**Kick-off: four-wheeled lunar rover prototype**

Our planetary robotics group needs a full-size rover for trials on volcanic ash. Bought field robots use air-filled tyres and can't report wheel loads, so their soil data are of no use to us. We build one, and at most one a year after that.

**It must**
- carry 100 kg on a clear deck, bolted to M6 threads on our 100 mm grid, with 24 V, 12 V and Ethernet beside them; the crew changes payloads in the field within 15 minutes
- weigh no more than 300 kg without payload
- cross 300 mm rocks on loose ash, where a wheel can't count on grip to climb a face
- climb 20° and hold there with the power off
- drive at 0.15 m/s or more, turn on the spot and drive sideways
- record the load on each wheel while driving
- run on wheels without rubber or air
- run 3 hours at an average of 600 W from 48 V
- carry our cameras, radio, aerials and lamp bar above the payload, with a view of every wheel and of the ground ahead
- keep ash and showers out of the electronics
- stop from either flank and by radio, to ISO 13850.

**Transport:** our box trailer takes 2.0 m length, 2.4 m width and 2.1 m height.

**Cost:** €150,000 for bought parts and outside work.

**Maker:** the institute's precision workshop. Its three-axis mill takes pieces up to 500 mm, and one vehicle can't pay for moulds or casting patterns.

---

## What the ash and the rocks ask

The first mass budget comes to 340 kg, so I size for 440 kg with payload. As drawn the rover weighs about 347 kg, but its deck box, about 13 kg, comes off for a payload: 347 − 13 + 100 = 434 kg. About 24 kg at each corner hangs outboard of the springs. A wheel that can't climb by grip has to be lifted over the rock, so each leg needs a powered lift of more than 300 mm. While one wheel is up, the wheel diagonally opposite must stay loaded, or the rover tips; I count on it to carry its own 24 kg, and on the other two for the rest.

| Case | Working | Result |
|---|---|---|
| Wheel load, two wheels carrying | (440 − 24)/2 × 9.81 | 2,040 N |
| Drive on 20°, with 10% rolling resistance | 4,316 N × (0.342 + 0.094)/4 × 0.26 m | 122 N m |
| Shoulder, four wheels down | (110 − 24) × 9.81 × 0.30 m | 253 N m |
| Shoulder, one wheel lifted | (208 − 24) × 9.81 × 0.30 m | 541 N m |

## A leg that lifts without tilting its wheel

| Leg | At 400 mm of wheel travel | Verdict |
|---|---|---|
| Single 300 mm arm | wheel and steering axis tilt by up to 48° | runs on one edge |
| Vertical slide | guide longer than 400 mm, open to ash | tall, hard to seal |
| Parallelogram, 300 mm links | wheel stays upright, only rotary joints | chosen |

The links swing sideways from the body, 120 mm apart. They travel 36° up and 48° down: 300 × (sin 36° + sin 48°) = 399 mm. The three standing legs push the body up and the fourth lifts its wheel. The price is scrub: at full drop a wheel has moved 300 × (1 − cos 48°) = 99 mm inward.

The lower link is driven. Two keys join it to a 32 mm steel shaft. At the 841 N m peak each key presses on the aluminium with 841/(2 × 0.016) = 26 kN, over 100 × 3 mm, or 88 MPa.

## Springs that also weigh

Four rigid legs would leave one wheel light on rough ground. Load cells would measure that but not cure it. A spring strut in each leg would add moving parts in the ash. So the shoulder actuator's case rocks in two bearings inside the body, held by two extension springs on a 125 mm lever. Each spring has 9 mm wire and 12 coils, about 50 N/mm.

Stretched 15.3 mm, the pair gives 2 × 50 × 15.3 × 0.1175 m = 180 N m, which carries the empty rover to within 3%. The payload adds about 3° of rock, and standing on two wheels takes about 14° of the 17° available. A 110:20 gear pair turns an encoder with the rocking. Its 0.12 mm of backlash at 55 mm radius is worth about 10 N at the wheel. There is no damper, and that stays open: the body's bounce over rocks at 0.19 m/s must be calculated before release, and a damper added at the cradle if it doesn't die away quickly.

## Twelve axes, one motor

Cost decides here. One 48 V, 200 W motor with brake and encoder serves every axis, with a 10:1 planetary stage at the shoulders and 5:1 elsewhere, so there is one servo drive type. Only the shoulder takes a complete strain-wave unit with its own bearing. Steering and drive take bare gear sets, and one crossed-roller bearing size, 55 × 120 × 15 mm, carries both kingpin and wheel.

| Axis | Ratio | Needed, N m | Rated / peak | Brake |
|---|---|---|---|---|
| Shoulder | 1,600:1 | 541 | 554 / 841 | 800 |
| Steering | 800:1 | 470 N × 0.18 m = 85 | 140 / 229 | 400 |
| Drive | 500:1 | 122 | 140 / 204 | 250 |

The kingpin bearing sees 2,040 N × 0.18 m = 367 N m, and about 600 N m with a third of that load pushing sideways at the ground. Its static rating is about 1,250 N m.

The screws of a small gear's output hold about 235 N m by friction, less than the steering brake. Four spring pins on a 17 mm radius add 4 × 6.75 kN × 0.017 m = 459 N m.

Steering turns 90° away from the body's waist and 65° toward it, with hard stops 1° further. A raised wheel would meet the skirt at 67°. Turning on the spot needs 35°, and driving sideways 90°.

## Wheels without rubber

A drum milled from solid would be heavy and beyond our mill. Each wheel is instead 24 folded tread plates between two 3 mm rings, 520 mm across and 230 mm wide, with one edge of each plate turned up as a grouser. Twenty-four 3.6 mm wire spokes carry it. Drawn to 1,000 N, each sees 1,000/8.8 = 114 MPa in its M4 threads.

## Frame and shell from stock

The shoulders stand 1,100 mm apart. A welded frame would need its bearing bores machined afterwards, beyond a 500 mm mill. So 40 mm slot profile joins eight milled shoulder plates, and four folded webs take the twist. Bolted profile also lets each spring anchor slide into line with its lever.

| Pieces | Material | Process |
|---|---|---|
| Rails, cross beams | 6063-T6 | sawn slot profile |
| Shoulder plates, links, carriers, knuckles, hubs | 6061-T6 | milled |
| Cradles, gear housings, adapters, wheel flanges | 6061-T6 | turned; bolt circles drilled, housing flats milled |
| Pillars | 7075-T6 | turned |
| Shoulder shafts, pivot pins | 42CrMo4 | turned; keyways milled |
| Pivot sleeves and spacers | stainless 303 | turned |
| Skirts, deck, belly, webs, box roof | 5052-H32 | laser cut; skirts, webs and roof folded, the roof's ends welded on |
| Treads, rings | 5052-H32 | laser cut, treads folded, welded |
| Spokes | stainless 304 | wire, rolled threads |
| Gantry | 6063-T6 tube, 5052-H32 plates | coped, welded |
| Box corners, camera clamps, steering and hub caps | PA12 | sintered, no mould |

Three-axis milling asks for features that face a few directions and for corners with a cutter's radius. Folded sheet asks for corner reliefs, which sealant fills.

## Deck, power and leads

The payload plate is 5 mm thick, with nine blind M6 nuts and six sealed sockets. A deck box with the payload computer normally stands there. Five plugs and six screws free it. The gantry's leads then take a 24 V and an Ethernet socket, and with only one of each the payload would be left with 12 V. So the plate has two of each, and a network switch on the tray serves both Ethernet sockets. With the box off, the 24 V converter feeds the computer with 30 W, the lamp with 100, the gantry's 12 V converter with 67, and the stop circuit and meter with about 25: 222 of its 360 W. The payload may draw 120 W more.

The box's top panel lies 14 mm below the frame round it and would hold 2.5 litres of rain. A folded roof covers it, falls 10 mm to each side, and laps 25 mm down the box's sides and 12 mm down its ends. The gantry above carries four corner cameras, a driving camera, lamp, radio and aerials.

The battery holds 48 V × 50 Ah = 2,400 Wh; 40 Ah would leave 120 Wh over the 1,800 needed, which cold and age use up. At 220 Wh a litre its cells fill 11 of the 15.5 litres in a case of 380 × 240 × 170 mm, and it is ordered to that size. It weighs about 23 kg, is 240 mm wide and lifts out through the 300 mm gap between the top rails. Two stop buttons and a radio stop act through a safety relay on the contactor and on the drives' torque-off inputs; the brakes then close.

Leg cables plug into sealed sockets in the outer shoulder plates and follow the lower link. The drive cable has 280 mm free between a clip and the motor can, as a loop that rolls when the wheel steers.

## Building and reaching it

1. Bolt up the frame; dowel the bay roofs between their plates.
2. Build the shoulders on the bench and slide each through its plates and lower link. Add cradle plates and springs.
3. Shim and pin the upper links, then pin on each corner as one unit.
4. Fit tray, battery and drive panels.
5. Close the shell and test the stop circuit, whose buttons sit in the skirts; add deck box, gantry and wheels; calibrate the springs on four scales.

A motor comes out with its adapter and wave generator in one piece. The end covers slide off to reach the servo drives.

## Check against the brief

| Target | Verdict |
|---|---|
| 100 kg on M6 grid, with supplies | met, with about 62 MPa in the plate at rest against a yield of 193, which leaves a factor of three for jolts; with the deck box off and the gantry plugged in, the payload has a socket each for 24 V, 12 V and Ethernet |
| 300 kg | missed: about 347 kg, because shoulders, springs and bearings are sized for two wheels carrying. Shedding 47 kg would mean new shoulders and a new frame: can the group accept 347 kg? |
| 300 mm rocks | missed until a wheel can be lifted safely: the legs give 399 mm of lift, but the balance is still to be tested, as the centre of mass lies near the diagonal. Tipping could crush a bystander, so everyone must stay clear while a wheel is up: the opposite leg may then lie on its stop, where its springs, still stretched 7 mm, read about 270 N however little it carries. Before the lift the legs must lean the body toward the opposite wheel until that reads more than the one to be lifted, by a margin still to be worked out, with the leg positions that give it. The model below lacks this lean, which holds up its release |
| Climb 20° | torque met while all four wheels pull alike, 122 of 140 N m; grip on ash, which sets their shares, to be tested |
| Hold 20°, power off | brakes met, 96 N m against 250; grip on ash to be tested |
| 0.15 m/s | met: 7 rpm gives 0.19 m/s |
| Turn on the spot, drive sideways | met: they need 35° and 90°, and the steering reaches 90° away from the waist |
| Wheel load record | to be tested; bearing friction will add to the 10 N |
| No rubber or air in the wheels | met: aluminium drum and hub, steel spokes, PA12 cap |
| 3 h at 600 W | to be tested: 1,800 of 2,400 Wh with a new battery, which can lose a quarter to cold and age together before only 1,800 are left and it has to be replaced; its loss in the cold has to be checked |
| View of wheels and ground | to be tested |
| Ash and showers | to be tested |
| Stops to ISO 13850 | to be assessed: the stop function needs at least PL c, which a calculation must show for the whole chain from buttons and radio to contactor and drives |
| Payload change in 15 min | to be tested |
| Trailer | met: length 1,800 mm, 1,886 at the worst steering angle, of 2,000; width 2,180, 2,376 at worst, of 2,400; height 1,900 at ride height, of 2,100. Fully raised it is 2,123 mm, so it travels lowered |
| €150,000 | not costed; served by one motor type, bare gear sets, slot profile and no moulds. Bought parts and outside work need quotes before anything is ordered |
| 500 mm mill, no moulds | met: the longest milled piece, the lower link, is 357 mm. Tray, drive panels and seam strips, flat 6061 plates of 600 to 915 mm, must be laser cut instead |

The shoulder has only 13 N m in hand with a wheel lifted at 440 kg; on a slope, or if the opposite wheel loses its load, it will draw on its peak rating, and how long motor and gear stand that is still to be worked out before release. A sharp stone can dent a wheel ring: the 3 mm rings need a check with 2,040 N on one point before they are cut, and more thickness if they yield. The shoulder gear's catalogue sizes need checking before cradle and adapter are cut.

design.py (build123d, millimetres) builds the pieces and their assembly, and ends with product, the parts list, where each made piece names the folder of its shop programs. Part 1 of 6:

FILE: design.py
"""Four-wheeled lunar rover prototype: four sprung parallelogram legs, each with a shoulder, a steering and a drive axis."""

from contextlib import contextmanager
from math import acos, asin, atan2, copysign, cos, degrees, dist, hypot, pi, radians, sin, tan

from build123d import *


# ---------------------------------------------------------------- sizes

# Axes. The lamp end, -x, is the front.
LEG_X, PIVOT_Y, LOWER_Z, UPPER_Z = 550, 405, 355, 475
LINK, KINGPIN, WHEEL_OFFSET, AXLE_Z = 300, 90, 180, 260
STEER_Y = PIVOT_Y + LINK + KINGPIN
LIFT, DROP, ROCK, REBOUND = 36, 48, 17, 4  # the shoulder's travel up and down, and that of its sprung cradle
STEER_AWAY, STEER_IN, OVERRUN = 90, 65, 1  # away from the waist and toward it, where a raised wheel would meet the skirt at 67; on to the hard stop
LEGS = {"front left": (-1, -1, 15), "rear left": (1, -1, -15), "front right": (-1, 1, 9), "rear right": (1, 1, -9)}  # end, side, steering angle

# Shell
DECK_Z, BELLY_Z, NOSE_Z = 570, 265, 322
SHEET, BELLY_T, SEAM = 2, 3, 0.5
SIDE_Y, WAIST_X, WAIST_Y, FLARE_X = 460, 126, 638, 434
DECK_END, COVER_X, CORNER_X, NOSE_X, NOSE_Y = 650, 653, 746, 900, 380
SKIRT_FLANGE, WING_INSET, WING_SEAM, WING_Y = 30, 12, -65, 190
CENTRE_X, CENTRE_Y, HATCH_X, STRIP_X, STRIP_W = 462, 222, -236, 450, 24
SIDE_SCREW_Z = (277, 371, 465, 558)
FLANGE_SCREW_IN, WAIST_SCREW_X, FLARE_SCREW_AT = 21, (-95, -30, 95), (50, 306)
HATCH_SCREW_X, STRIP_SCREW_Y = (-410, -260), (-130, 0, 130)
HATCH_SEAM_X, HATCH_LIFT = (HATCH_X - STRIP_W / 2, HATCH_X + STRIP_W / 2), 2  # the screws beside the hatch's seam; its squeezed seal
DECK_SCREW_Y, SEAM_SCREW_X, SEAM_SCREW_Y, COVER_SCREW = 195, 640, (-264, 0, 264), (686, 205)
EDGE_SCREWS, WING_SCREWS = [(LEG_X + u, 446) for u in (-45, 0, 45)], [(WING_SEAM + u, y) for u in (-12, 12) for y in (256, 580)]
CENTRE_T, CENTRE_SINK, CENTRE_SCREW_X = 5, 11.2, (-215, -155, -25, 45, 175, 245, 370, 420)
PAYLOAD_HOLES = [(x, y) for x in (-100, 0, 100) for y in (-100, 0, 100)]  # M6 on a grid of 100
SEAM_STRIP_T, LAP_END, LAP_SCREW_Y, LAP_HOLE, SEAM_SEAL_W = 6, 689, (-420, -210, 0, 210, 420), 10, 4
LATCH_X, LATCH_Y, LATCH_Z, LATCH_HOLES = 652, 372, 408, (-12, 42)
EYE_Y = 342
BLANK_X, BLANK, BLANK_SCREW_Y = 746, (52, 390), 183
SWITCH_Z, SWITCH_W, SWITCH_H, SWITCH_T, FITTING_D = 414, 86, 196, 3, 22
STOP_Z, BUTTON_Z, ISOLATOR_Z = 476, (434, 398), 350
SWITCH_SCREWS = [(x, SWITCH_Z + z) for x in (-35, 35) for z in (-90, 90)]
CHARGE_AT, WHIP_AT, WHIP_H, WHIP_THREAD = (0, 380), (70, 530), 130, 12  # on the right skirt

# Frame
BAY, PLATE_T, PLATE_Y, PROFILE = 130, 15, 120, 40
BAY_IN, BAY_OUT = LEG_X - BAY / 2, LEG_X + BAY / 2
INNER_X, OUTER_X, RAIL_X = BAY_IN - PLATE_T / 2, BAY_OUT + PLATE_T / 2, BAY_IN - PLATE_T
FRAME_Y, FRAME_TOP, FRAME_LOW = SIDE_Y - SHEET, DECK_Z - SHEET, BELLY_Z + BELLY_T
TOP_RAIL_Z, LOW_RAIL_Z = FRAME_TOP - PROFILE / 2, FRAME_LOW + PROFILE / 2
RAIL_Y, DECK_SLOT_Y = 170, 210
RAIL_SCREWS = [(RAIL_Y, TOP_RAIL_Z), (DECK_SLOT_Y, TOP_RAIL_Z), (RAIL_Y, LOW_RAIL_Z)]
BEAM_Y, BEAM_Z, BEAM_SCREW_Y = 300, (328, 508), (140, 180, 220, 260)
ROOF_Y, ROOF_Z, ROOF_SLOPE_Y, ROOF_LIP, ROOF_POCKET = 218, FRAME_TOP - PROFILE, 412, 4, 34
ROOF_SCREW_Y, ROOF_DOWEL_Y = (280, 390), (240, 410)
WALL_Y, WALL_T, WALL_SCREW_Z = 318, 10, (300, 490)
BELLY_SCREW_Y, BELLY_RAIL_X, LUG_L, LUG_SCREW_X = 360, (60, 180, 300, 420), 200, 80
WEB_X, WEB_Y, WEB_Z, WEB_H = 236, RAIL_Y - PROFILE / 2, (TOP_RAIL_Z + LOW_RAIL_Z) / 2, 288
WEB_SCREW_X, WEB_FLANGE_H, WEB_FLANGE_SCREWS = (256, 350, 444), 140, [(133, WEB_Z + z) for z in (-50, 0, 50)]
LEG_SOCKET_Y, LEG_SOCKET_Z, LEG_SOCKET, LEG_PLUG = 345, (400, 434), (20, 22, 17), (21, 50)  # mounting thread, its length, coupling thread; the plug across, and to its end
LEG_SOCKET_HOLE = LEG_SOCKET[0] + 0.5
SLOTS = {40: (8.2, 4.3, 20, 12.2), 30: (6.2, 2.5, 14, 8.5)}  # T-slot profile: mouth, lip, width and depth of the slot

# Strain-wave gears, along their axis from the output face: a CSG-40-2UH unit for the shoulder, a CSG-25-2A component set for steering and drive
LARGE = dict(body=126, pilot=127, flange=160, seat=50.5, back=66.5, spigot=110, case=70.5, length=72.5, mesh=60, output=96, bore=32, out_pcd=68, out_screw=10, pcd=144, bolts=10, screw=8)
COMPONENT = dict(pilot=85, seat=25.5, back=35.5, length=40, mesh=26.5, output=66, boss=40, floor=6, bore=20, out_pcd=30, out_screw=6, pcd=75, bolts=16, screw=4)
UNITS = {"shoulder": LARGE, "steering": COMPONENT, "drive": COMPONENT}
OUTPUT_BOLTS, ADAPTER_FLANGE, ADAPTER_WEB, ADAPTER_ROOM = 8, 10, 6, 13
ADAPTER_D, ADAPTER_AT, ADAPTER_T, ADAPTER_PCD, ADAPTER_BOLTS = 107, 31, 14, 96, 8  # the flange that closes a component set's housing
GEAR_DOWEL, GEAR_DOWEL_PCD, GEAR_DOWEL_DEPTH = (4, 16), 34, 11  # four coiled spring pins ISO 8748 in each flexspline's boss, between its screws
RATIO, PLANET_RATIO = {"shoulder": 160, "steering": 160, "drive": 100}, {"shoulder": 10, "steering": 5, "drive": 5}

# Gearmotor, from its mounting face
PLANET_D, PLANET_L, MOTOR_D, MOTOR_L, BRAKE_D, BRAKE_L, ENCODER_D, ENCODER_L = 52, 42, 60, 42, 50, 22, 40, 14
MOTOR_PILOT, MOTOR_PCD, MOTOR_SHAFT, MOTOR_SHAFT_L, MOTOR_FLAT, WAVE_FLOOR, MOTOR_RPM = 26, 40, 12, 27, 5, 3, 3500
MOTOR_END = PLANET_L + MOTOR_L + BRAKE_L + ENCODER_L
PLUG_D, PLUG_OUT, PLUG_Z = 14, 22, MOTOR_END + 8  # the plug lies across the motor's end

# Shoulder, along its axis from the output face toward the middle of the body
SHOULDER_OUT = 155  # from the middle of the bay
BAY_FACE = BAY / 2 - SHOULDER_OUT
SHAFT_D, SHAFT_COLLAR, KEY_W, KEY_H, KEY_L, KEY_DEPTH = 32, 38, 10, 8, 110, 5  # two DIN 6885 keys
NECK_BEARING, REAR_BEARING, SHAFT_BEARING = (50, 72, 12), (70, 90, 10), (25, 47, 12)  # 6910 NR, 6814 NR, 6005
NECK_RING, REAR_RING, SNAP_LAND = (76.6, 2.55), (94.4, 2.8), 1.7  # snap rings: outside, and how far their bearing stands out of its plate
NECK_AT, NECK_SEAL, NECK_SEAL_AT = BAY_FACE + PLATE_T + NECK_RING[1], (SHAFT_COLLAR, 52, 7), BAY_FACE + 32  # DIN 3760 shaft seal
SHAFT_END, KEYWAY_TO = -SHOULDER_OUT - BAY / 2 - SHAFT_BEARING[2], SHAFT_D / 2 + KEY_H - KEY_DEPTH + 0.3  # the face that the shaft's nut bears on
LEVER_T, LEVER_R, LEVER_ANGLE, LEVER_W, LEVER_BORE, TAB_W, TAB_ANGLE, TAB_ROOT = 12, 125, 189, 30, 122, 16, 91, 20
LEVER_AT = LARGE["back"] + ADAPTER_FLANGE + LEVER_T / 2
PILLAR_D, PILLAR_R, PILLAR_SEAT, BUFFER_D, BUFFER_L = 30, 107, (19, 2.5), 46, 24
BUFFER_ANGLE = degrees(asin((TAB_W + BUFFER_D) / 2 / PILLAR_R))
PILLARS = [(PILLAR_R, TAB_ANGLE - REBOUND - BUFFER_ANGLE), (PILLAR_R, TAB_ANGLE + ROCK + BUFFER_ANGLE), (100, 225)]
CRADLE_PLATE_AT, CRADLE_PLATE_T, SENSOR_SHAFT_L = 111, 12, 23
DEFLECTION_AT = CRADLE_PLATE_AT + CRADLE_PLATE_T - SENSOR_SHAFT_L
MODULE, GEAR_TEETH, PINION_TEETH, GEAR_W, GEAR_BOSS, BACKLASH, PINION_BORE = 1, 110, 20, 6, 76, 0.06, 6.03
GEAR_CENTRES = MODULE * (GEAR_TEETH + PINION_TEETH) / 2
SENSOR_PILOT, SENSOR_PCD, ANGLE_SENSOR_PCD = 15, 31, 62
SPRING_WIRE, SPRING_OD, SPRING_COILS, SPRING_STRETCH, SPRING_GAP, SPRING_PIN, HOOK_SEAT = 9, 57, 12, 15.3, 38, 16, 13
HOOK_WASHER, HOOK_CLIP = (13.5, 37, 3), (10, 20, 1.2)  # ISO 7093 washer, DIN 6799 retaining ring
ANCHOR_Y, ANCHOR_Z, ANCHOR_BASE = (RAIL_Y + DECK_SLOT_Y) / 2, 500, 8
ANCHOR_SCREWS = [(y - ANCHOR_Y, u) for y in (RAIL_Y, DECK_SLOT_Y) for u in (-18, 18)]
BUMP_PAD, BUMP_AT = (32, 70, 14), 19  # along the roof's slope, from its foot
STOP_BAR_D, STOP_BAR_AT, LINK_BUFFER_D, LINK_BUFFER_X = 20, 57, 30, 33  # along the lower link's underside

# Links and carrier
LINK_W, LINK_END, ROOT_R, ROOT_W, LINK_WINDOW, FLUTE_DEPTH = 86, 25, 32, 126, 54, 4
LINK_TAPER = degrees(asin((ROOT_R - LINK_END) / LINK))
PIN_D, PIN_HEAD, PIN_BEARING, BALL_D, BALL_OUT, SHIM, SLEEVE_D = 20, 28, (20, 35, 12), 29, 2, 1, 25  # GE 20 spherical plain bearings
PIN_HEAD_T, PIN_SPIGOT, SHIM_D = 3, 3, 28
SADDLE, SADDLE_AT, SADDLE_HOOD, LEG_CABLE_D, LEG_CABLE_X, LEG_CABLE_Z = (14, 52, 13), 156, 9, 8, 13, 7
CLIP_AT, CLIP_TURN, CLIP_W, CLIP_EAR, CLIP_T, CLIP_DROP = (224, 34), 30, 10, 11, 1.6, 6.5  # the drive cable's clip under the lower link
WRAP, WRAP_PITCH = (100, 44, 22), 10
WRAP_AT = SADDLE_AT - SADDLE[0] / 2 - WRAP[0]
CHEEK_IN, CHEEK_OUT, CARRIER_R, EAR_R = LINK_W / 2 + BALL_OUT + SHIM, 58, 63, 24
KINGPIN_BEARING, KINGPIN_LANDS, KINGPIN_PCD, KINGPIN_SINK, FELT = (55, 120, 15), (79, 93), (65, 105), 5.4, (80, 96, 4)  # RU85 crossed rollers
STEER_OUT = LOWER_Z + KINGPIN_BEARING[2] + 8  # height of the steering flexspline's boss
CARRIER_H = STEER_OUT + ADAPTER_AT - LOWER_Z
STOP_R, STOP_PIN, STOP_OUT, LUG_R, LUG_W, DOWEL = 70, 10, 12, 74, 14, 8
STOP_SWEEP, STOP_LEAD = (STEER_AWAY + STEER_IN) / 2 + OVERRUN, (STEER_AWAY - STEER_IN) / 2  # the pin's sweep to each lug, and its lead on the axle toward the waist
TOWER_W, TOWER_CORNER, TOWER_BORE, TOWER_TOP, TOWER_PCD = 76, 13, 64, 540, 75
CAP_H, DUCT_W, DUCT_OUT, DUCT_LOW = 45, 54, 63, 450

PAD_Z, KNUCKLE_T, KNUCKLE_W, KNUCKLE_L = 74, 18, 68, 126
KNUCKLE_SCREWS, KNUCKLE_DOWELS = [(u, y) for u in (86, 112) for y in (-20, 20)], (68, 100)
DRIVE_OUT, DRIVE_GEAR = 132, 12  # from the steering axis to the face of the wheel bearing, an RU85 like the kingpin's; from there back to the flexspline's boss
SEAL, WHEEL_BEARING_TURN = (95, 125, 12), 22.5  # DIN 3760 shaft seal; the bearing's screws lie between the adapter's
HOUSING_D, HOUSING_NOSE, HOUSING_L, CAN_D, CAN_BORE, CAN_END, CAN_LAP = 165, 136, 92, 125, 120, 207, 18
CAN_WALL, CAN_GLAND, GLAND_HOLE, ELBOW_R, ELBOW_OUT = 4, (44, 45), 16.5, 25, 38  # radius and angle of the gland; its cable's bend, and its mouth from its thread's axis
NECK_L, FLANGE_T, FLANGE_FLOOR, HUB_PILOT, HUB_PCD = 14, 14, -20, 84, 110

# Wheel
WHEEL_D, WHEEL_W, RING_ID, RING_T = 520, 230, 484, 3
TREADS, TREAD_R, TREAD_W, GROUSER, TAB_L = 24, 247, 66, 11, 24
RING_HOLE, RING_HOLE_R, RING_HOLE_TURNS = 4, 253, (5.5, 9.5)
TREAD_HOLE, TREAD_PITCH, TREAD_ROWS = 6, 22, ((-21, 10), (-9, 9), (3, 8), (15, 9))
HUB_D, HUB_W, HUB_BORE, HUB_POCKET, HUB_POCKET_DEPTH = 150, 40, 46, 36, 18
LOBES, LOBE_R, LOBE_W, LOBE_TURN = 6, 88, 28, 45
SPOKE_D, SPOKE_THREAD, SPOKE_R, SPOKE_ANGLE, SPOKE_GRIP = 3.6, 4, 81, 75, 9
SPOKE_SPOT_D, SPOKE_SPOT_SINK, SPOT_POINT = 6, 1.5, 118  # the spot in a lobe's flank that centres the tap drill, in line with its spoke
SPOKE_HUB_Z, SPOKE_RIM_Z = {1: 16, -1: 7}, 101  # from the wheel's mid-plane; at the hub by the spoke's hand, so that they cross clear
NIPPLE_HEAD, NIPPLE_SHANK, NIPPLE_HOLE = (8, 4), (6, 12), 10.5  # across and long; the tread's hole for the head
SPOKE_SEAT, SEAT_SINK = (20, 62, 6), 2.5  # the bar under each nipple, and the depth of its spot face

# Electrics
TRAY_X, TRAY_Y, TRAY_T, TRAY_SCREW_X = 218, 345, 5, 190
TRAY_WINDOWS = [(x - 50, x + 50, -85, 85) for x in (-116, 0, 116)] + [(20, 140, 200, 320)]
TRAY_Z = FRAME_LOW + PROFILE + TRAY_T
BATTERY, MAT_T, MAT_SQUEEZED, STRAP_X, STRAP_W, STRAP_FOOT = (380, 240, 170), 3, 2, 110, 30, 24
BATTERY_TOP, BATTERY_STOP_L, BATTERY_STOP_SCREW = MAT_SQUEEZED + BATTERY[2], 120, 45
PANEL_X, PANEL_T, PANEL_Z, PANEL_SCREW_Y = BAY_OUT + PLATE_T + PROFILE, 4, (292, 550), 286
DRIVE_Y, DRIVE_Z, FUSE_BOARD_Z = (46, 138, 230), 482, 335
BOARD_T, BOARD_LIFT, FUSE_BOARD, STOP_BOARD, BOARD_EDGE = 2, 6, (170, 70), (110, 70), 5
STOP_BOARD_AT, TERMINAL_H, BATTERY_POLE_Y = (10, -290), 10, 70
FUSE_INLETS, FUSE_OUTLETS = ((-22, -24), (22, -24)), [(25 * k - 62.5, 28) for k in range(6)]
STOP_TERMINALS = {"supply": (-38, 27), "radio": (-16, 27), "drives": (10, 27), "contactor": (32, 27), "relay": (0, 2),
                  "left stop": (-32, -27), "right stop": (-8, -27), "start": (14, -27), "lamp": (30, -27)}
MODULES = {  # length, width, height, cooling fins
    "Servo drive": (96, 72, 30, 7), "Main fuse": (80, 36, 34, 0), "Contactor": (60, 56, 66, 0), "Radio stop receiver": (80, 56, 30, 0),
    "Converter 24 V": (98, 50, 32, 5), "Converter 12 V": (98, 50, 32, 5), "Converter 5 V": (70, 50, 26, 5), "Computer": (170, 120, 56, 12),
    "Inertial unit": (46, 40, 24, 0), "Payload computer": (200, 150, 70, 14), "Converter fuse": (56, 26, 28, 0), "Charge fuse": (56, 26, 28, 0),
    "Safety relay": (90, 46, 50, 0), "Battery shunt": (80, 48, 30, 0), "Monitor fuse": (56, 26, 28, 0),
    "Network switch": (80, 40, 26, 0),
}
MODULE_EAR, MODULE_BASE = 7, 3
ON_TRAY = {
    "Contactor": (-135, -290), "Radio stop receiver": (130, -290), "Safety relay": (126, -205), "Converter 24 V": (0, -205),
    "Converter 12 V": (-120, 205), "Converter 5 V": (-125, 290), "Computer": (80, 260), "Inertial unit": (-130, -205), "Battery shunt": (0, 152),
    "Network switch": (120, 172),
}
ON_WEB = {"Main fuse": (-340, 495), "Converter fuse": (-290, 450), "Charge fuse": (-390, 450), "Monitor fuse": (-290, 418)}  # under the hatch

# Deck box
BOX_X, BOX, BOX_PROFILE, BOX_SHELL, BOX_LEG, BOX_PANEL = 110, (600, 400, 204), 30, 3, 24, 4
CENTRE_TOP = DECK_Z + CENTRE_T
BOX_Z = CENTRE_TOP + BOX[2] / 2
BOX_AXES = [side / 2 - BOX_SHELL - BOX_PROFILE / 2 for side in BOX]
BOX_EDGES = [2 * axis - BOX_PROFILE for axis in BOX_AXES]
BOX_SCREW = BOX_PROFILE / 2 + BOX_LEG / 2
ANGLE, ANGLE_T, ANGLE_L, ANGLE_SCREWS, ANGLE_SIDE_SCREWS, ANGLE_HOLE = 25, 3, 480, (-200, 0, 200), (-110, 110), 14
BOX_LAP, BOX_SEAL_T, FLOOR_SEAL_T, BOX_SEAL_OUT = 5.5, 3, 6, 2  # a panel's depth in its slots; the sponge on it and on the floor, and how far that stands out of the slot
BOX_FLOOR = BOX_Z - BOX_AXES[2] - SLOTS[BOX_PROFILE][0] / 2 + SHEET
BOX_GLAND_Y, BOX_SOCKET_Y, BOX_LEAD_Z, PAYLOAD_AT = (10, 40, 70), (100, 130), 30, (255, 70)  # leads in: 24 V, 12 V, data; out to the gantry: data, 24 V
DECK_SOCKET_X, DECK_SOCKET_Y, SOCKET_HOLE, SOCKET_IN, SOCKET_OUT = 422, (*BOX_GLAND_Y, 100), 12.5, 14, 50  # for the box's three leads and the meter's
SPARE_SOCKET_Y = (-50, -20)  # 24 V and Ethernet a second time, for use with the box off
BOX_ROOF_LOW, BOX_END_LOW, BOX_EAVE, BOX_RISE = 25, 12, 5, 10  # from the box's upper face: the roof's lap down the sides and the ends, and its eaves; from there to the ridge

# Gantry
POST_X, POST_Y, TUBE_D, TUBE_WALL, COPE_EAR = 576, 230, 38, 2, 8
MID_RAIL_Z, TOP_Z, CROSS_Y = 953, 1272, 445
FOOT_W, FOOT_H, FOOT_D, FOOT_EAR, FOOT_FLOOR, FOOT_SCREWS = 90, 42, 54, 11, 6, [(y, z) for y in (-36, 36) for z in (11, 31)]
GUSSET, GUSSET_NOTCH, GUSSET_T = (218, 184), 42, 3
END_X, END_Y, END_Z, END_FRAME, END_FRAME_T = 592, 208, (982, 1250), 24, 6
END_SCREWS = [(y, z) for y in (-200, 200) for z in (992, 1116, 1240)] + [(y, z) for y in (-70, 70) for z in (992, 1240)]
SHELF_X, SHELF_DROP, SHELF_SCREW_X, SHELF_BAR, SHELF_BAR_SCREW, SOCKET_X, SOCKET_Y = 298, 32, 200, (30, 10), 160, 245, (-26, 54)
TOP_TRAY_X, TOP_TRAY_Y, TOP_TRAY_Z, TRAY_TUBE, ACCESS = (-135, 475), 275, 1310, (20, 50, 2), 8
LID_Z = TOP_TRAY_Z + TRAY_TUBE[1] + SHEET
CLAMP, CLAMP_SCREW = (64, 24), 25
CROSS_HANDLE, CROSS_HANDLE_X, CROSS_HANDLE_POST, HANDLE_H, HANDLE_POST_D = (650, 20, 12), (-28, 440), 190, 36, 14
SIDE_HANDLE, SIDE_HANDLE_X, SIDE_HANDLE_Y, SIDE_HANDLE_POSTS = (196, 20, 12), 182, 238, (-84, 40)
LID_SCREW_X = (-90, 170, 430)
METER, METER_X, METER_Z, METER_SCREW = (214, 44, 92), 14, 1310, 70
FRONT_BAR, FRONT_BAR_X, FRONT_BAR_SCREW = 276, 264, 70
BAR_BRACKET, BAR_BRACKET_X = (21, 42, 4), (137, 159, 236, 391)
HANDLE_TOP = LID_Z + HANDLE_H + CROSS_HANDLE[2]
PUCK, PUCKS = (28, 16), ((190, -SIDE_HANDLE_Y, HANDLE_TOP), (206, SIDE_HANDLE_Y, LID_Z))
LAMP_X, LAMP_Z, LAMP_Y, LAMP_D, ARM_T = -672, 1428, 320, 76, 5
STUB_Y, STUB_D, STUB_TOP = 280, 50, 1462
LEDGE_X, LEDGE_T, MAST_AT, MAST_D, MAST_H = -452, 4, (-510, -180), 50, 626
RADIO, RADIO_Z, PAD, RADIO_SCREWS = (106, 42, 262), 1091, (96, 3, 180), [(x, z) for x in (-38, 38) for z in (-60, 60)]
CAMERA_Y, CAMERA_ROLL, CAMERA_TILT, CAMERA_X, COLLAR_D, COLLAR_W, CAMERA_SCREW, CAMERA_SHELF = 408, 18, 35, 48, 54, 38, 12, 6
AHEAD_Z, AHEAD_OUT, AHEAD_TILT, AHEAD_SCREWS, AHEAD_SOCKET = 1060, 56, 30, [(y, 18) for y in (-27, 27)], (80, 1100)  # the driving camera
STACK_Y, STACK_W, STACK_T, STACK_TOP = 40, 150, 4, 1408
CASES = {  # gantry units: depth from the face they are screwed to, width, height, half the distance of their two screws
    "Router": (72, 150, 38, 50), "Ethernet switch": (64, 140, 60, 50), "Junction box": (108, 150, 84, 50), "Sensor hub": (44, 170, 62, 60),
    "Radio injector": (30, 56, 100, 15), "Tray converter": (40, 90, 54, 25),
}
ROUTER_Z, SWITCH_UNIT_Z, JUNCTION_AT, HUB_AT, INJECTOR_AT, CONVERTER_Y = 1387, 1332, (-505, 0), (20, 1192), ((-140, 1060), (150, 1060)), -150

PITCH = {3: 0.5, 4: 0.7, 5: 0.8, 6: 1, 8: 1.25, 10: 1.5, 12: 1.75, 16: 1.5, 17: 1, 20: 1.5, 22: 1}
CLEAR = {3: 3.4, 4: 4.5, 5: 5.5, 6: 6.6, 8: 9, 10: 11, 12: 13}
CLINCH = {3: (4.2, 6.3, 1.5), 4: (5.4, 7.9, 2), 5: (6.4, 8.7, 2), 6: (8.7, 11, 4)}  # shank, body, height
BLIND_THREAD, BLIND_BARREL = 8, (9.6, 13)  # in the M6 nuts, which have a closed end; across and high
RIVET_NUT = {4: (6, 10), 5: (7, 11)}  # with a flush head: hole, length as set
PRESS, PLAY, LEAD_IN = 0.04, 0.04, 0.3
PIVOT_SEAT, DOWEL_SEAT, DOWEL_FIT, STOP_SEAT = PIN_BEARING[1] - 0.02, DOWEL - 0.02, DOWEL + 0.02, STOP_PIN - 0.02
SPRING_PIN_GRIP, SPRING_PIN_BORE = 0.04, 2  # a spring pin is drawn so much over its drilled hole, and its coil as a tube

# ---------------------------------------------------------------- drawing helpers

X, Y, Z = Vector(1, 0, 0), Vector(0, 1, 0), Vector(0, 0, 1)
CUT = Mode.SUBTRACT
ON = (Align.CENTER, Align.CENTER, Align.MIN)
UNDER = (Align.CENTER, Align.CENTER, Align.MAX)
BOTH = (-1, 1)


def at(origin, z=Z, x=None):
    return Location(Plane(origin, x_dir=x, z_dir=z))


def polar(radius, angle):
    return radius * cos(radians(angle)), radius * sin(radians(angle))


def bolt_circle(count, pcd, z, way=Z, start=None):
    """Places on a pitch circle about z, lying evenly to both sides of x."""
    start = 180 / count if start is None else start
    return [at((*polar(pcd / 2, start + k * 360 / count), z), way) for k in range(count)]


def section(*points):
    """Half of a turned section: (radius, z), or (radius, z, chamfer)."""
    corners = []
    for before, here, after in zip(points[-1:] + points, points, points[1:] + points[:1]):
        corner = Vector(here[:2])
        corners += [corner + (Vector(to[:2]) - corner).normalized() * here[2] for to in (before, after)] if len(here) > 2 else [corner]
    return outline(Plane.XZ, *[(corner.X, corner.Y) for corner in corners])


def outline(plane, *points):
    """A closed outline: (u, v), or (u, v, corner radius)."""
    if sum(a[0] * b[1] - b[0] * a[1] for a, b in zip(points, points[1:] + points[:1])) < 0:
        points = points[::-1]
    with BuildSketch(plane) as sketch:
        Polygon(*[point[:2] for point in points], align=None)
        for point in points:
            if len(point) > 2:
                fillet(sketch.vertices().sort_by_distance(point[:2])[0], point[2])
    return sketch.sketch


def wrap(plane, *circles):
    """The outline that a band takes round circles (u, v, radius), counter-clockwise; a negative radius is a hollow, 0 a corner."""
    runs = []
    for (u0, v0, r0), (u1, v1, r1) in zip(circles, circles[1:] + circles[:1]):
        normal = degrees(atan2(v1 - v0, u1 - u0) - acos((r0 - r1) / hypot(u1 - u0, v1 - v0)))
        runs.append((Vector(u0, v0) + polar(r0, normal), Vector(u1, v1) + polar(r1, normal)))
    with BuildSketch(plane) as sketch:
        with BuildLine():
            for (start, end), (onward, _) in zip(runs, runs[1:] + runs[:1]):
                Line(start, end)
                if (onward - end).length > 1e-6:
                    TangentArc(end, onward, tangent=end - start)
        make_face()
    return sketch.sketch


def folded(plane, points, thickness=SHEET):
    """The section of a bent sheet that lies to the left of a line of points; the inside radius is its thickness."""
    spots = [Vector(point) for point in points]
    lefts = [Z.cross((b - a).normalized()) for a, b in zip(spots, spots[1:])]
    face, back = [], []
    for spot, a, b in zip(spots, lefts[:1] + lefts, lefts + lefts[-1:]):
        other, turn = spot + (a + b) * (thickness / (1 + a.dot(b))), a.cross(b).Z
        radii = [(), ()] if abs(turn) < 1e-9 else [(2 * thickness,), (thickness,)][:: 1 if turn > 0 else -1]
        face.append((spot.X, spot.Y, *radii[0]))
        back.append((other.X, other.Y, *radii[1]))
    return outline(plane, *face, *back[::-1])


def plate(plane, u0, u1, v0, v1, radius=2):
    return outline(plane, (u0, v0, radius), (u1, v0, radius), (u1, v1, radius), (u0, v1, radius))


def gear_outline(teeth):
    """Involute spur teeth of 20 degrees, one of them on x."""
    pitch, pressure = MODULE * teeth / 2, radians(20)
    base, root, tip = pitch * cos(pressure), pitch - 1.25 * MODULE, pitch + MODULE
    roll = lambda r: tan(acos(base / r)) - acos(base / r)
    half = lambda r: degrees((pi * MODULE / 2 - BACKLASH) / 2 / pitch + roll(pitch) - roll(max(r, base)))
    low = max(root, base)
    with BuildLine() as tooth:
        for side in BOTH:
            ThreePointArc(*[polar(r, side * half(r)) for r in (low, pitch, tip)])
            if low > root:
                Line(polar(root, side * half(root)), polar(low, side * half(low)))
        RadiusArc(polar(tip, -half(tip)), polar(tip, half(tip)), -tip)
        Line(polar(root, half(root)), polar(root, 360 / teeth - half(root)))
    with BuildSketch() as sketch:
        make_face([edge.rotate(Axis.Z, k * 360 / teeth) for k in range(teeth) for edge in tooth.edges()])
    return sketch.sketch


def slot_profile(size, cells=1):
    """The section of a T-slot profile, one or two cells wide."""
    mouth, lip, wide, deep = SLOTS[size]
    half, centres = size / 2, [(k - (cells - 1) / 2) * size for k in range(cells)]
    side = [(half + 1, mouth / 2), (half - lip, mouth / 2), (half - lip, wide / 2), (half - deep + (wide - mouth) / 2, wide / 2), (half - deep, mouth / 2)]
    with BuildSketch() as sketch:
        RectangleRounded(cells * size, size, size / 12)
        for u in centres:
            with Locations((u, 0)):
                Circle(3.4, mode=CUT)
                for turn in (0, 90, 180, 270):
                    if turn % 180 or u * cos(radians(turn)) >= 0:
                        Polygon(*side, *[(a, -b) for a, b in side[::-1]], align=None, rotation=turn, mode=CUT)
        if size == PROFILE:
            with GridLocations(cells * size - 10.4, size - 10.4, 2, 2):
                Circle(3, mode=CUT)
        if cells > 1:
            RectangleRounded(half - 2, size - 8, 2, mode=CUT)
    return sketch.sketch


def block(x0, x1, y0, y1, z0, z1, mode=Mode.ADD):
    with Locations(((x0 + x1) / 2, (y0 + y1) / 2, (z0 + z1) / 2)):
        Box(abs(x1 - x0), abs(y1 - y0), abs(z1 - z0), mode=mode)


def boss(places, d, height):
    with Locations(*places):
        Cylinder(d / 2, height, align=ON)


def drill(places, d, depth):
    """Holes that enter at each place, against its z."""
    with Locations(*places):
        Cylinder(d / 2, depth, align=UNDER, mode=CUT)


def seat(places, d, depth):
    """Bores that go through, with a lead-in at both mouths."""
    drill(places, d, depth)
    with Locations(*places, *[place * at((0, 0, -depth), -Z) for place in places]):
        Cone(d / 2, d / 2 + LEAD_IN, LEAD_IN, align=UNDER, mode=CUT)


def tap(places, d, depth):
    """Blind tapped holes; the core hole goes three pitches deeper."""
    drill(places, d, depth)
    drill(places, round(d - PITCH[d] + 0.01, 1), depth + 3 * PITCH[d])


def spots(points, z, way=Z):
    return [at((*point, z), way) for point in points]


def inner_threads(places, d, depth):
    return [{"male": False, "d": d, "pitch": PITCH[d], "from": tuple(p.position), "to": tuple((p * Pos(0, 0, -depth)).position)} for p in places]


def outer_thread(d, z0, z1):
    return [{"male": True, "d": d, "pitch": PITCH[d], "from": (0, 0, z0), "to": (0, 0, z1)}]


# ---------------------------------------------------------------- standard parts


def make_cap_screw(d, length):
    """ISO 4762."""
    head, key = {3: (5.5, 2.5), 4: (7, 3), 5: (8.5, 4), 6: (10, 5), 8: (13, 6), 10: (16, 8), 12: (18, 10)}[d]
    with BuildPart() as screw:
        revolve(section((0, -length), (d / 2, -length, d / 10), (d / 2, 0), (head / 2, 0), (head / 2, d, d / 10), (0, d)), Axis.Z)
        with BuildSketch(Plane.XY.offset(d)):
            RegularPolygon(key / 2, 6, major_radius=False)
        extrude(amount=-0.55 * d, mode=CUT)
    return screw.part


def make_button_screw(d, length):
    """ISO 7380."""
    head, key, high = min(1.9 * d, 14), {3: 2, 4: 2.5, 5: 3, 8: 5}[d], 0.55 * d
    with BuildPart() as screw:
        revolve(section((0, -length), (d / 2, -length, d / 10), (d / 2, 0), (head / 2, 0), (head / 2, high / 5), (0.38 * head, 0.7 * high), (0.21 * head, high), (0, high)), Axis.Z)
        with BuildSketch(Plane.XY.offset(high)):
            RegularPolygon(key / 2, 6, major_radius=False)
        extrude(amount=-0.6 * high, mode=CUT)
    return screw.part


def make_countersunk_screw(d, length):
    """ISO 10642."""
    head = 2.24 * d
    with BuildPart() as screw:
        revolve(section((0, -length), (d / 2, -length, d / 10), (d / 2, (d - head) / 2), (head / 2, 0), (0, 0)), Axis.Z)
        with BuildSketch():
            RegularPolygon({5: 3, 8: 5}[d] / 2, 6, major_radius=False)
        extrude(amount=-0.4 * d, mode=CUT)
    return screw.part


def make_thumb_screw():
    with BuildPart() as screw:
        revolve(section((0, -10), (2.5, -10, 0.5), (2.5, 0), (4.5, 0), (4.5, 4), (6.5, 4, 0.5), (6.5, 11, 0.8), (0, 11)), Axis.Z)
    return screw.part


def make_nut(d, flats, high):
    with BuildPart() as nut:
        with BuildSketch():
            RegularPolygon(flats / 2, 6, major_radius=False)
            Circle(d / 2, mode=CUT)
        extrude(amount=high)
    return nut.part


def make_ring(bore, outside, width):
    """Shims, sleeves, posts and rivet nuts."""
    with BuildPart() as ring:
        revolve(section((bore / 2, 0), (outside / 2, 0), (outside / 2, width), (bore / 2, width)), Axis.Z)
    return ring.part


def race(bore, outside):
    return bore + 0.32 * (outside - bore)


def raceway(bore, outside, width, play=0):
    """The groove in which the balls run"""
    r = race(bore, outside) / 2
    return (r, 0.3 * width + play), (r - 0.8 + play, 0.3 * width + play), (r - 0.8 + play, 0.7 * width - play), (r, 0.7 * width - play)


def make_inner_ring(bore, outside, width):
    land = race(bore, outside) / 2
    with BuildPart() as ring:
        revolve(section((bore / 2, 0, 0.3), (land, 0), *raceway(bore, outside, width), (land, width), (bore / 2, width, 0.3)), Axis.Z)
    return ring.part


def make_outer_ring(bore, outside, width, snap_ring=None):
    """With its balls and seals, which stand back from the faces."""
    inside, land, edge = race(bore, outside) / 2, outside / 2 - 0.14 * (outside - bore), outside / 2
    rim = [(edge, SNAP_LAND), (snap_ring[0] / 2, SNAP_LAND), (snap_ring[0] / 2, snap_ring[1]), (edge, snap_ring[1])] if snap_ring else []
    with BuildPart() as ring:
        revolve(section((inside, 0.4), (land, 0.4), (land, 0), (edge, 0, 0.3), *rim, (edge, width, 0.3), (land, width), (land, width - 0.4), (inside, width - 0.4),
                        *raceway(bore, outside, width, 0.02)[::-1]), Axis.Z)
    return ring.part


def make_pivot_ball():
    bore, _, width = PIN_BEARING
    with BuildPart() as ball:
        with Locations((0, 0, width / 2)):
            Sphere(BALL_D / 2)
            Cylinder(BALL_D, width + 2 * BALL_OUT, mode=Mode.INTERSECT)
        seat([Pos(0, 0, width + BALL_OUT)], bore, width + 2 * BALL_OUT)
    return ball.part


def make_pivot_race():
    bore, outside, width = PIN_BEARING
    with BuildPart() as ring:
        revolve(section((bore / 2, 0), (outside / 2, 0, 0.3), (outside / 2, width, 0.3), (bore / 2, width)), Axis.Z)
        with Locations((0, 0, width / 2)):
            Sphere(BALL_D / 2 + 0.02, mode=CUT)
    return ring.part


def kingpin_holes(ring, z):
    """The eight holes of the inner (0) or the outer (1) ring, from below."""
    return bolt_circle(8, KINGPIN_PCD[ring], z, -Z)


def make_kingpin_inner_ring():
    (bore, _, width), land = KINGPIN_BEARING, KINGPIN_LANDS[0] / 2
    with BuildPart() as ring:
        revolve(section((bore / 2, 0, 0.6), (land, 0), (land, width), (bore / 2, width, 0.6)), Axis.Z)
        drill(kingpin_holes(0, 0), 5, width)
    return ring.part


def make_kingpin_outer_ring():
    """With its rollers and seals."""
    (_, outside, width), (inside, land) = KINGPIN_BEARING, (d / 2 for d in KINGPIN_LANDS)
    with BuildPart() as ring:
        revolve(section((inside, 0.2), (land, 0.2), (land, 0), (outside / 2, 0, 0.6), (outside / 2, width, 0.6), (land, width), (land, width - 0.2), (inside, width - 0.2)), Axis.Z)
        drill(kingpin_holes(1, 0), CLEAR[5], width)
        drill(kingpin_holes(1, 0), 9.5, KINGPIN_SINK)
    return ring.part


def make_lip_seal(size):
    shaft, outside, width = size[0] / 2, size[1] / 2, size[2]
    lip = [(shaft + 4, 2), (shaft + 3, width - 1), (shaft + 1, width - 1), (shaft, width - 2.5), (shaft, width - 3), (shaft + 1, 3)]
    with BuildPart() as seal:
        revolve(section((shaft + 1, 0), (outside, 0, 0.5), (outside, width), (outside - 2, width), (outside - 2, 2), *lip), Axis.Z)
    return seal.part


def make_bump_pad():
    with BuildPart() as pad:
        Box(*BUMP_PAD, align=ON)
    return pad.part


def make_dowel(d, length):
    with BuildPart() as pin:
        revolve(section((0, 0), (d / 2, 0, d / 10), (d / 2, length, d / 10), (0, length)), Axis.Z)
    return pin.part


def make_gear_dowel():
    """It springs into both holes, and so takes up the scatter between the patterns of a bought gear and a made flange."""
    d, length = GEAR_DOWEL
    r, bore = (d + SPRING_PIN_GRIP) / 2, SPRING_PIN_BORE / 2
    with BuildPart() as pin:
        revolve(section((bore, 0), (r, 0, d / 10), (r, length, d / 10), (bore, length)), Axis.Z)
    return pin.part


def make_encoder_magnet():
    with BuildPart() as magnet:
        boss([Pos()], 6, 3)
    return magnet.part


def make_key():
    """DIN 6885 A."""
    with BuildPart() as key:
        with BuildSketch():
            SlotOverall(KEY_L - 0.1, KEY_W)
        extrude(amount=KEY_H)
    return key.part


def make_slot_nut(size, d):
    """Its origin lies in the profile's face."""
    mouth, lip, wide, deep = SLOTS[size]
    neck, wing, low = mouth / 2 - 0.2, wide / 2 - 2, 1.8 - deep
    side = [(neck, -lip / 2), (neck, -lip), (wing, -lip), (wing, -lip - 1.5), (neck + 1, low)]
    with BuildPart() as nut:
        extrude(outline(Plane.YZ, *side, *[(-y, z) for y, z in side[::-1]]), size / 4, both=True)
        drill([Pos()], d, deep)
    return nut.part


def make_clinch_nut(d):
    shank, body, high = CLINCH[d]
    with BuildPart() as nut:
        revolve(section((d / 2, -0.9), (shank / 2, -0.9), (shank / 2, 0), (body / 2, 0), (body / 2, high), (d / 2, high)), Axis.Z)
    return nut.part


def make_blind_nut():
    (shank, body, high), (barrel, end) = CLINCH[6], BLIND_BARREL
    with BuildPart() as nut:
        revolve(section((3, -0.9), (shank / 2, -0.9), (shank / 2, 0), (body / 2, 0), (body / 2, high), (barrel / 2, high), (barrel / 2, end, 0.5), (0, end),
                        (0, BLIND_THREAD + 3), (3, BLIND_THREAD + 3)), Axis.Z)
    return nut.part


def make_hook_clip():
    """DIN 6799; it is open toward x."""
    groove, outside, thickness = HOOK_CLIP
    with BuildPart() as clip:
        revolve(section((groove / 2, 0), (outside / 2, 0), (outside / 2, thickness), (groove / 2, thickness)), Axis.Z)
        block(0, outside, -4.35, 4.35, 0, thickness, CUT)
    return clip.part


def make_rivet_nut(d):
    return make_ring(d, *RIVET_NUT[d])


def make_board_spacer():
    with BuildPart() as spacer:
        with BuildSketch():
            RegularPolygon(2.75, 6, major_radius=False)
        extrude(amount=BOARD_LIFT)
        boss([at((0, 0, 0), -Z)], 3, 5)
        drill([Pos(0, 0, BOARD_LIFT)], 3, 5)
    return spacer.part


def make_gland():
    with BuildPart() as gland:
        revolve(section((4.2, -8), (8, -8), (8, 0), (7.6, 0), (7.6, 5.5), (10.6, 7), (10.6, 19), (7.6, 25), (4.2, 25)), Axis.Z)
        with BuildSketch():
            RegularPolygon(9.5, 6, major_radius=False)
            Circle(4.2, mode=CUT)
        extrude(amount=3.5)
    return gland.part


def make_elbow_gland():
    """Its thread points to -z and its mouth to x; the cable's bend begins at the thread's end."""
    level, bore = ELBOW_R - 8, LEG_CABLE_D / 2 + 0.2
    bend, mouth = Axis((ELBOW_R, 0, -8), Y), at((ELBOW_OUT, 0, level), X)
    with BuildPart() as gland:
        with BuildSketch(Plane.XY.offset(-8)):
            Circle(6.5)
        revolve(axis=bend, revolution_arc=90)
        boss([Pos(0, 0, -8)], 16, 8)
        with BuildSketch():
            RegularPolygon(10, 6, major_radius=False)
        extrude(amount=4)
        boss([mouth * Pos(0, 0, -16)], 19, 16)
        with BuildSketch(Plane.XY.offset(-8)):
            Circle(bore)
        revolve(axis=bend, revolution_arc=90, mode=CUT)
        drill([mouth], 2 * bore, ELBOW_OUT - ELBOW_R)
    return gland.part


def make_cable_clip():
    """A rubber-lined P-clip; its ear lies on z = 0 round the screw, and the cable runs along y."""
    with BuildPart() as clip:
        with BuildSketch(Plane.XZ):
            with Locations((-CLIP_EAR, CLIP_DROP)):
                Circle(CLIP_DROP - 0.2)
            with Locations((2.5 - CLIP_EAR / 2, CLIP_T / 2)):
                Rectangle(CLIP_EAR + 5, CLIP_T)
            with Locations((-CLIP_EAR, CLIP_DROP)):
                Circle(LEG_CABLE_D / 2, mode=CUT)
        extrude(amount=CLIP_W / 2, both=True)
        drill([Pos(0, 0, CLIP_T)], CLEAR[4], CLIP_T)
    return clip.part


def make_leg_socket():
    """A keyed bulkhead socket."""
    thread, long, nose = LEG_SOCKET
    with BuildPart() as socket:
        revolve(section((0, -long), (thread / 2, -long, 0.8), (thread / 2, 0), (12.5, 0), (12.5, 3), (nose / 2, 3), (nose / 2, 15, 0.5), (6, 15), (6, 6), (0, 6)), Axis.Z)
        block(5, 7, -1, 1, 6, 15)
    return socket.part


def make_leg_plug():
    r, end, nose = LEG_PLUG[0] / 2, LEG_PLUG[1], LEG_SOCKET[2] / 2
    with BuildPart() as plug:
        revolve(section((nose, 5), (r, 5, 0.5), (r, 21, 0.5), (r - 1.5, 21), (r - 1.5, end - 8), (6, end), (0, end), (0, 15), (nose, 15)), Axis.Z)
    return plug.part


def make_lifting_eye():
    """DIN 580 M12."""
    with BuildPart() as eye:
        revolve(section((0, -20), (6, -20, 1), (6, 0), (15, 0), (15, 5), (9, 11), (0, 11)), Axis.Z)
        with Locations(at((0, 0, 28), X)):
            Torus(21, 6)
    return eye.part


def make_latch():
    """A closed toggle latch with its keeper; the seam lies at x = 0."""
    with BuildPart() as latch:
        extrude(plate(Plane.XY, -17, 49, -12, 12, 3), 1.5)
        extrude(outline(Plane.XZ, (0, 1), (36, 1), (36, 7, 1), (26, 12, 6), (0, 12, 3)), 13, both=True)
        block(-8, 1, -7, 7, 1, 7)
        block(20, 22, -14, 14, 9, 13, CUT)
        drill(spots([(x, 0) for x in LATCH_HOLES], 1.5), CLEAR[3], 1.5)
    return latch.part


# ---------------------------------------------------------------- bought drive parts


def make_gear_case(gear):
    """Crossed-roller outer ring, flange and circular spline."""
    out, body, pilot, flange, spigot = (gear[size] / 2 for size in ("output", "body", "pilot", "flange", "spigot"))
    front = gear["seat"]
    with BuildPart() as case:
        revolve(section((out + 0.03, 1), (body, 1, 0.5), (body, front - 5), (pilot - 0.01, front - 5), (pilot - 0.01, front), (flange, front), (flange, gear["back"]), (spigot - 0.01, gear["back"]),
                        (spigot - 0.01, gear["case"], 0.5), (out - 1.8, gear["case"]), (out - 1.8, front), (out + 1, front), (out + 1, 18), (out + 0.03, 18),
                        (out + 0.03, 14), (out + 4.03, 14), (out + 4.03, 6), (out + 0.03, 6)), Axis.Z)
        drill(bolt_circle(gear["bolts"], gear["pcd"], gear["back"]), CLEAR[gear["screw"]], gear["back"] - front)
    return case.part


def output_holes(gear):
    return bolt_circle(OUTPUT_BOLTS, gear["out_pcd"], 0, -Z)


def make_gear_output(gear):
    """Output flange and flexspline cup."""
    out, bore = gear["output"] / 2, gear["bore"] / 2
    with BuildPart() as output:
        revolve(section((0, 6), (bore, 6), (bore, 0, 0.5), (out, 0), (out, 6.03), (out + 4, 6.03), (out + 4, 13.97), (out, 13.97), (out, 18), (out - 2, 18),
                        (out - 2, gear["case"] - 1), (out - 3, gear["case"] - 1), (out - 3, 19), (0, 19)), Axis.Z)
        drill(output_holes(gear), gear["out_screw"], 16)
    return output.part


def make_circular_spline():
    gear = COMPONENT
    inside, outside = gear["output"] / 2 - 1.8, gear["pilot"] / 2 - 0.01
    with BuildPart() as spline:
        revolve(section((inside, gear["seat"]), (outside, gear["seat"], 0.4), (outside, gear["back"], 0.4), (inside, gear["back"])), Axis.Z)
        drill(bolt_circle(gear["bolts"], gear["pcd"], gear["back"]), CLEAR[gear["screw"]], gear["back"] - gear["seat"])
    return spline.part


def gear_dowels(z):
    return bolt_circle(4, GEAR_DOWEL_PCD, z, start=0)


def make_flexspline():
    gear = COMPONENT
    cup, hub, floor = gear["output"] / 2 - 2, gear["boss"] / 2, gear["floor"]
    with BuildPart() as spline:
        revolve(section((gear["bore"] / 2, 0, 0.3), (hub, 0), (hub, floor - 1), (cup, floor - 1), (cup, gear["back"]), (cup - 1, gear["back"]), (cup - 1, floor), (gear["bore"] / 2, floor)), Axis.Z)
        drill(output_holes(gear), CLEAR[gear["out_screw"]], floor)
        drill(gear_dowels(floor), GEAR_DOWEL[0], floor)
    return spline.part


def motor_face(gear):
    return gear["length"] + ADAPTER_ROOM


def make_wave_generator(gear):
    """Its blind bore has the motor shaft's flat, and an end screw draws it on."""
    rim, mesh, top, floor = gear["output"] / 2 - 3.05, gear["mesh"], gear["length"] + 4, motor_face(gear) - MOTOR_SHAFT_L
    with BuildPart() as wave:
        revolve(section((CLEAR[4] / 2, floor - WAVE_FLOOR), (13, floor - WAVE_FLOOR), (13, mesh), (rim, mesh, 0.5), (rim, mesh + 8), (13, mesh + 8), (13, top), (CLEAR[4] / 2, top)), Axis.Z)
        with BuildSketch(Plane.XY.offset(top)):
            Circle(MOTOR_SHAFT / 2 + 0.01)
            with Locations((MOTOR_FLAT + 2.01, 0)):
                Rectangle(4, MOTOR_SHAFT, mode=CUT)
        extrude(amount=floor - top, mode=CUT)
        with Locations((0, 0, top)):
            Cone(MOTOR_SHAFT / 2, MOTOR_SHAFT / 2 + 0.5, 0.5, align=UNDER, mode=CUT)
    return wave.part


def motor_holes():
    return bolt_circle(4, MOTOR_PCD, 0, -Z)


def make_planetary_case():
    r, pilot = PLANET_D / 2, MOTOR_PILOT / 2 - 0.01
    with BuildPart() as case:
        revolve(section((6.03, -4), (pilot, -4, 0.5), (pilot, 0), (r, 0, 0.5), (r, PLANET_L), (21, PLANET_L), (21, 16), (6.03, 16)), Axis.Z)
        drill(motor_holes(), 5, 10)
    return case.part


def shaft_end_hole():
    return [at((0, 0, -MOTOR_SHAFT_L), -Z)]

def make_planet_carrier():
    """The output shaft with its flat and tapped end, the carrier and three planets."""
    with BuildPart() as carrier:
        revolve(section((0, -MOTOR_SHAFT_L), (MOTOR_SHAFT / 2, -MOTOR_SHAFT_L, 0.5), (MOTOR_SHAFT / 2, 16.05), (19, 16.05), (19, 25), (0, 25)), Axis.Z)
        block(MOTOR_FLAT, MOTOR_SHAFT, -MOTOR_SHAFT, MOTOR_SHAFT, -MOTOR_SHAFT_L, -7, CUT)
        drill(shaft_end_hole(), 4, 11)
        boss(bolt_circle(3, 25, 25), 16, 13)
    return carrier.part


def make_motor_stator():
    r, front, back = MOTOR_D / 2, PLANET_L, PLANET_L + MOTOR_L
    with BuildPart() as stator:
        revolve(section((4.03, front), (r, front, 2), (r, back, 2), (4.03, back), (4.03, back - 6), (26, back - 6), (26, back - 9), (15.5, back - 9),
                        (15.5, front + 9), (26, front + 9), (26, front + 6), (4.03, front + 6)), Axis.Z)
    return stator.part


def make_motor_rotor():
    """Sun wheel, magnets, brake disc and the encoder's stub on one shaft."""
    front, back = PLANET_L, PLANET_L + MOTOR_L
    with BuildPart() as rotor:
        revolve(section((0, 26), (4, 26), (4, front + 6.05), (7, front + 6.05), (7, front + 9), (15, front + 9), (15, back - 9), (7, back - 9), (7, back - 6.05), (4, back - 6.05),
                        (4, back + 3), (20, back + 3), (20, back + 6), (4, back + 6), (4, MOTOR_END - 6), (0, MOTOR_END - 6)), Axis.Z)
    return rotor.part


def make_motor_brake():
    r, front = BRAKE_D / 2, PLANET_L + MOTOR_L
    with BuildPart() as brake:
        revolve(section((21, front), (r, front), (r, front + BRAKE_L, 1), (5, front + BRAKE_L), (5, front + 6.3), (21, front + 6.3)), Axis.Z)
    return brake.part


def make_motor_encoder():
    """With the keyed socket for the motor's hybrid cable, which is entered from the side."""
    r, front = ENCODER_D / 2, MOTOR_END - ENCODER_L
    with BuildPart() as encoder:
        revolve(section((5, front), (r, front), (r, MOTOR_END, 1), (0, MOTOR_END), (0, MOTOR_END - 5), (5, MOTOR_END - 5)), Axis.Z)
        block(2, 16, -8, 8, MOTOR_END, 2 * PLUG_Z - MOTOR_END)
        drill([at((2, 0, PLUG_Z), -X)], 10, 8)
    return encoder.part


def make_motor_plug():
    """Along the cable, from the socket's mouth."""
    r, end = PLUG_D / 2, PLUG_OUT + 2
    with BuildPart() as plug:
        revolve(section((0, -8), (5, -8, 0.5), (5, 0), (r, 0), (r, end - 6), (5, end), (0, end)), Axis.Z)
    return plug.part


def sensor_holes():
    return bolt_circle(2, SENSOR_PCD, 0, -Z)


def make_deflection_encoder():
    with BuildPart() as encoder:
        revolve(section((3.03, -4), (SENSOR_PILOT / 2 - 0.02, -4), (SENSOR_PILOT / 2 - 0.02, 0), (19, 0), (19, 30, 1), (0, 30), (0, 16), (3.03, 16),
                        (3.03, 12.05), (6, 12.05), (6, 7.95), (3.03, 7.95)), Axis.Z)
        boss([Pos(0, 0, 30)], 12, 8)
        drill(sensor_holes(), 3, 7)
    return encoder.part


def make_encoder_shaft():
    with BuildPart() as shaft:
        revolve(section((0, -SENSOR_SHAFT_L), (3, -SENSOR_SHAFT_L, 0.4), (3, 8), (5.5, 8), (5.5, 12), (3, 12), (3, 15), (0, 15)), Axis.Z)
    return shaft.part


def make_link_encoder():
    """A magnetic encoder whose flanged cap covers the shaft's nut, and leaves the bearing room to float."""
    with BuildPart() as encoder:
        revolve(section((20.5, -2), (SHAFT_BEARING[1] / 2 - 0.05, -2), (SHAFT_BEARING[1] / 2 - 0.05, 0), (36, 0), (36, 4), (25, 4), (25, 24, 2), (0, 24), (0, 13), (20.5, 13)), Axis.Z)
        boss([Pos(0, 0, 24)], 12, 8)
        drill(bolt_circle(3, ANGLE_SENSOR_PCD, 4, start=0), CLEAR[4], 4)
    return encoder.part


# ---------------------------------------------------------------- shoulder


def motor_seat(gear, room):
    """The inside of an adapter, from the motor's pilot down to a height."""
    face = motor_face(gear)
    return (MOTOR_PILOT / 2, face, 0.5), (MOTOR_PILOT / 2, face - ADAPTER_WEB), (28, face - ADAPTER_WEB), (28, room)


def make_shoulder_adapter():
    """Carries the gearmotor and centres the spring lever; its tail takes the deflection gear and the cradle's rear bearing."""
    face, tail, end = motor_face(LARGE), REAR_BEARING[0] / 2 + 0.01, CRADLE_PLATE_AT + CRADLE_PLATE_T
    back, top, room = LARGE["back"], LARGE["back"] + ADAPTER_FLANGE, LARGE["length"] + 1
    spigot, flange, pilot = LARGE["spigot"] / 2, LARGE["flange"] / 2, LEVER_BORE / 2 - 0.08
    with BuildPart() as adapter:
        revolve(section((spigot, back, 0.5), (flange, back, 0.5), (flange, top, 0.5), (pilot, top), (pilot, top + 4, 0.5), (GEAR_BOSS / 2, top + 4), (GEAR_BOSS / 2, DEFLECTION_AT),
                        (tail, DEFLECTION_AT), (tail, end, 0.5), (28, end, 0.5), (28, face), *motor_seat(LARGE, room), (spigot, room)), Axis.Z)
        drill(bolt_circle(LARGE["bolts"], LARGE["pcd"], top), CLEAR[LARGE["screw"]], ADAPTER_FLANGE)
        drill(bolt_circle(4, MOTOR_PCD, face), CLEAR[5], ADAPTER_WEB)
    return adapter.part


CRADLE_FLANGE_AT = LARGE["seat"] - 20
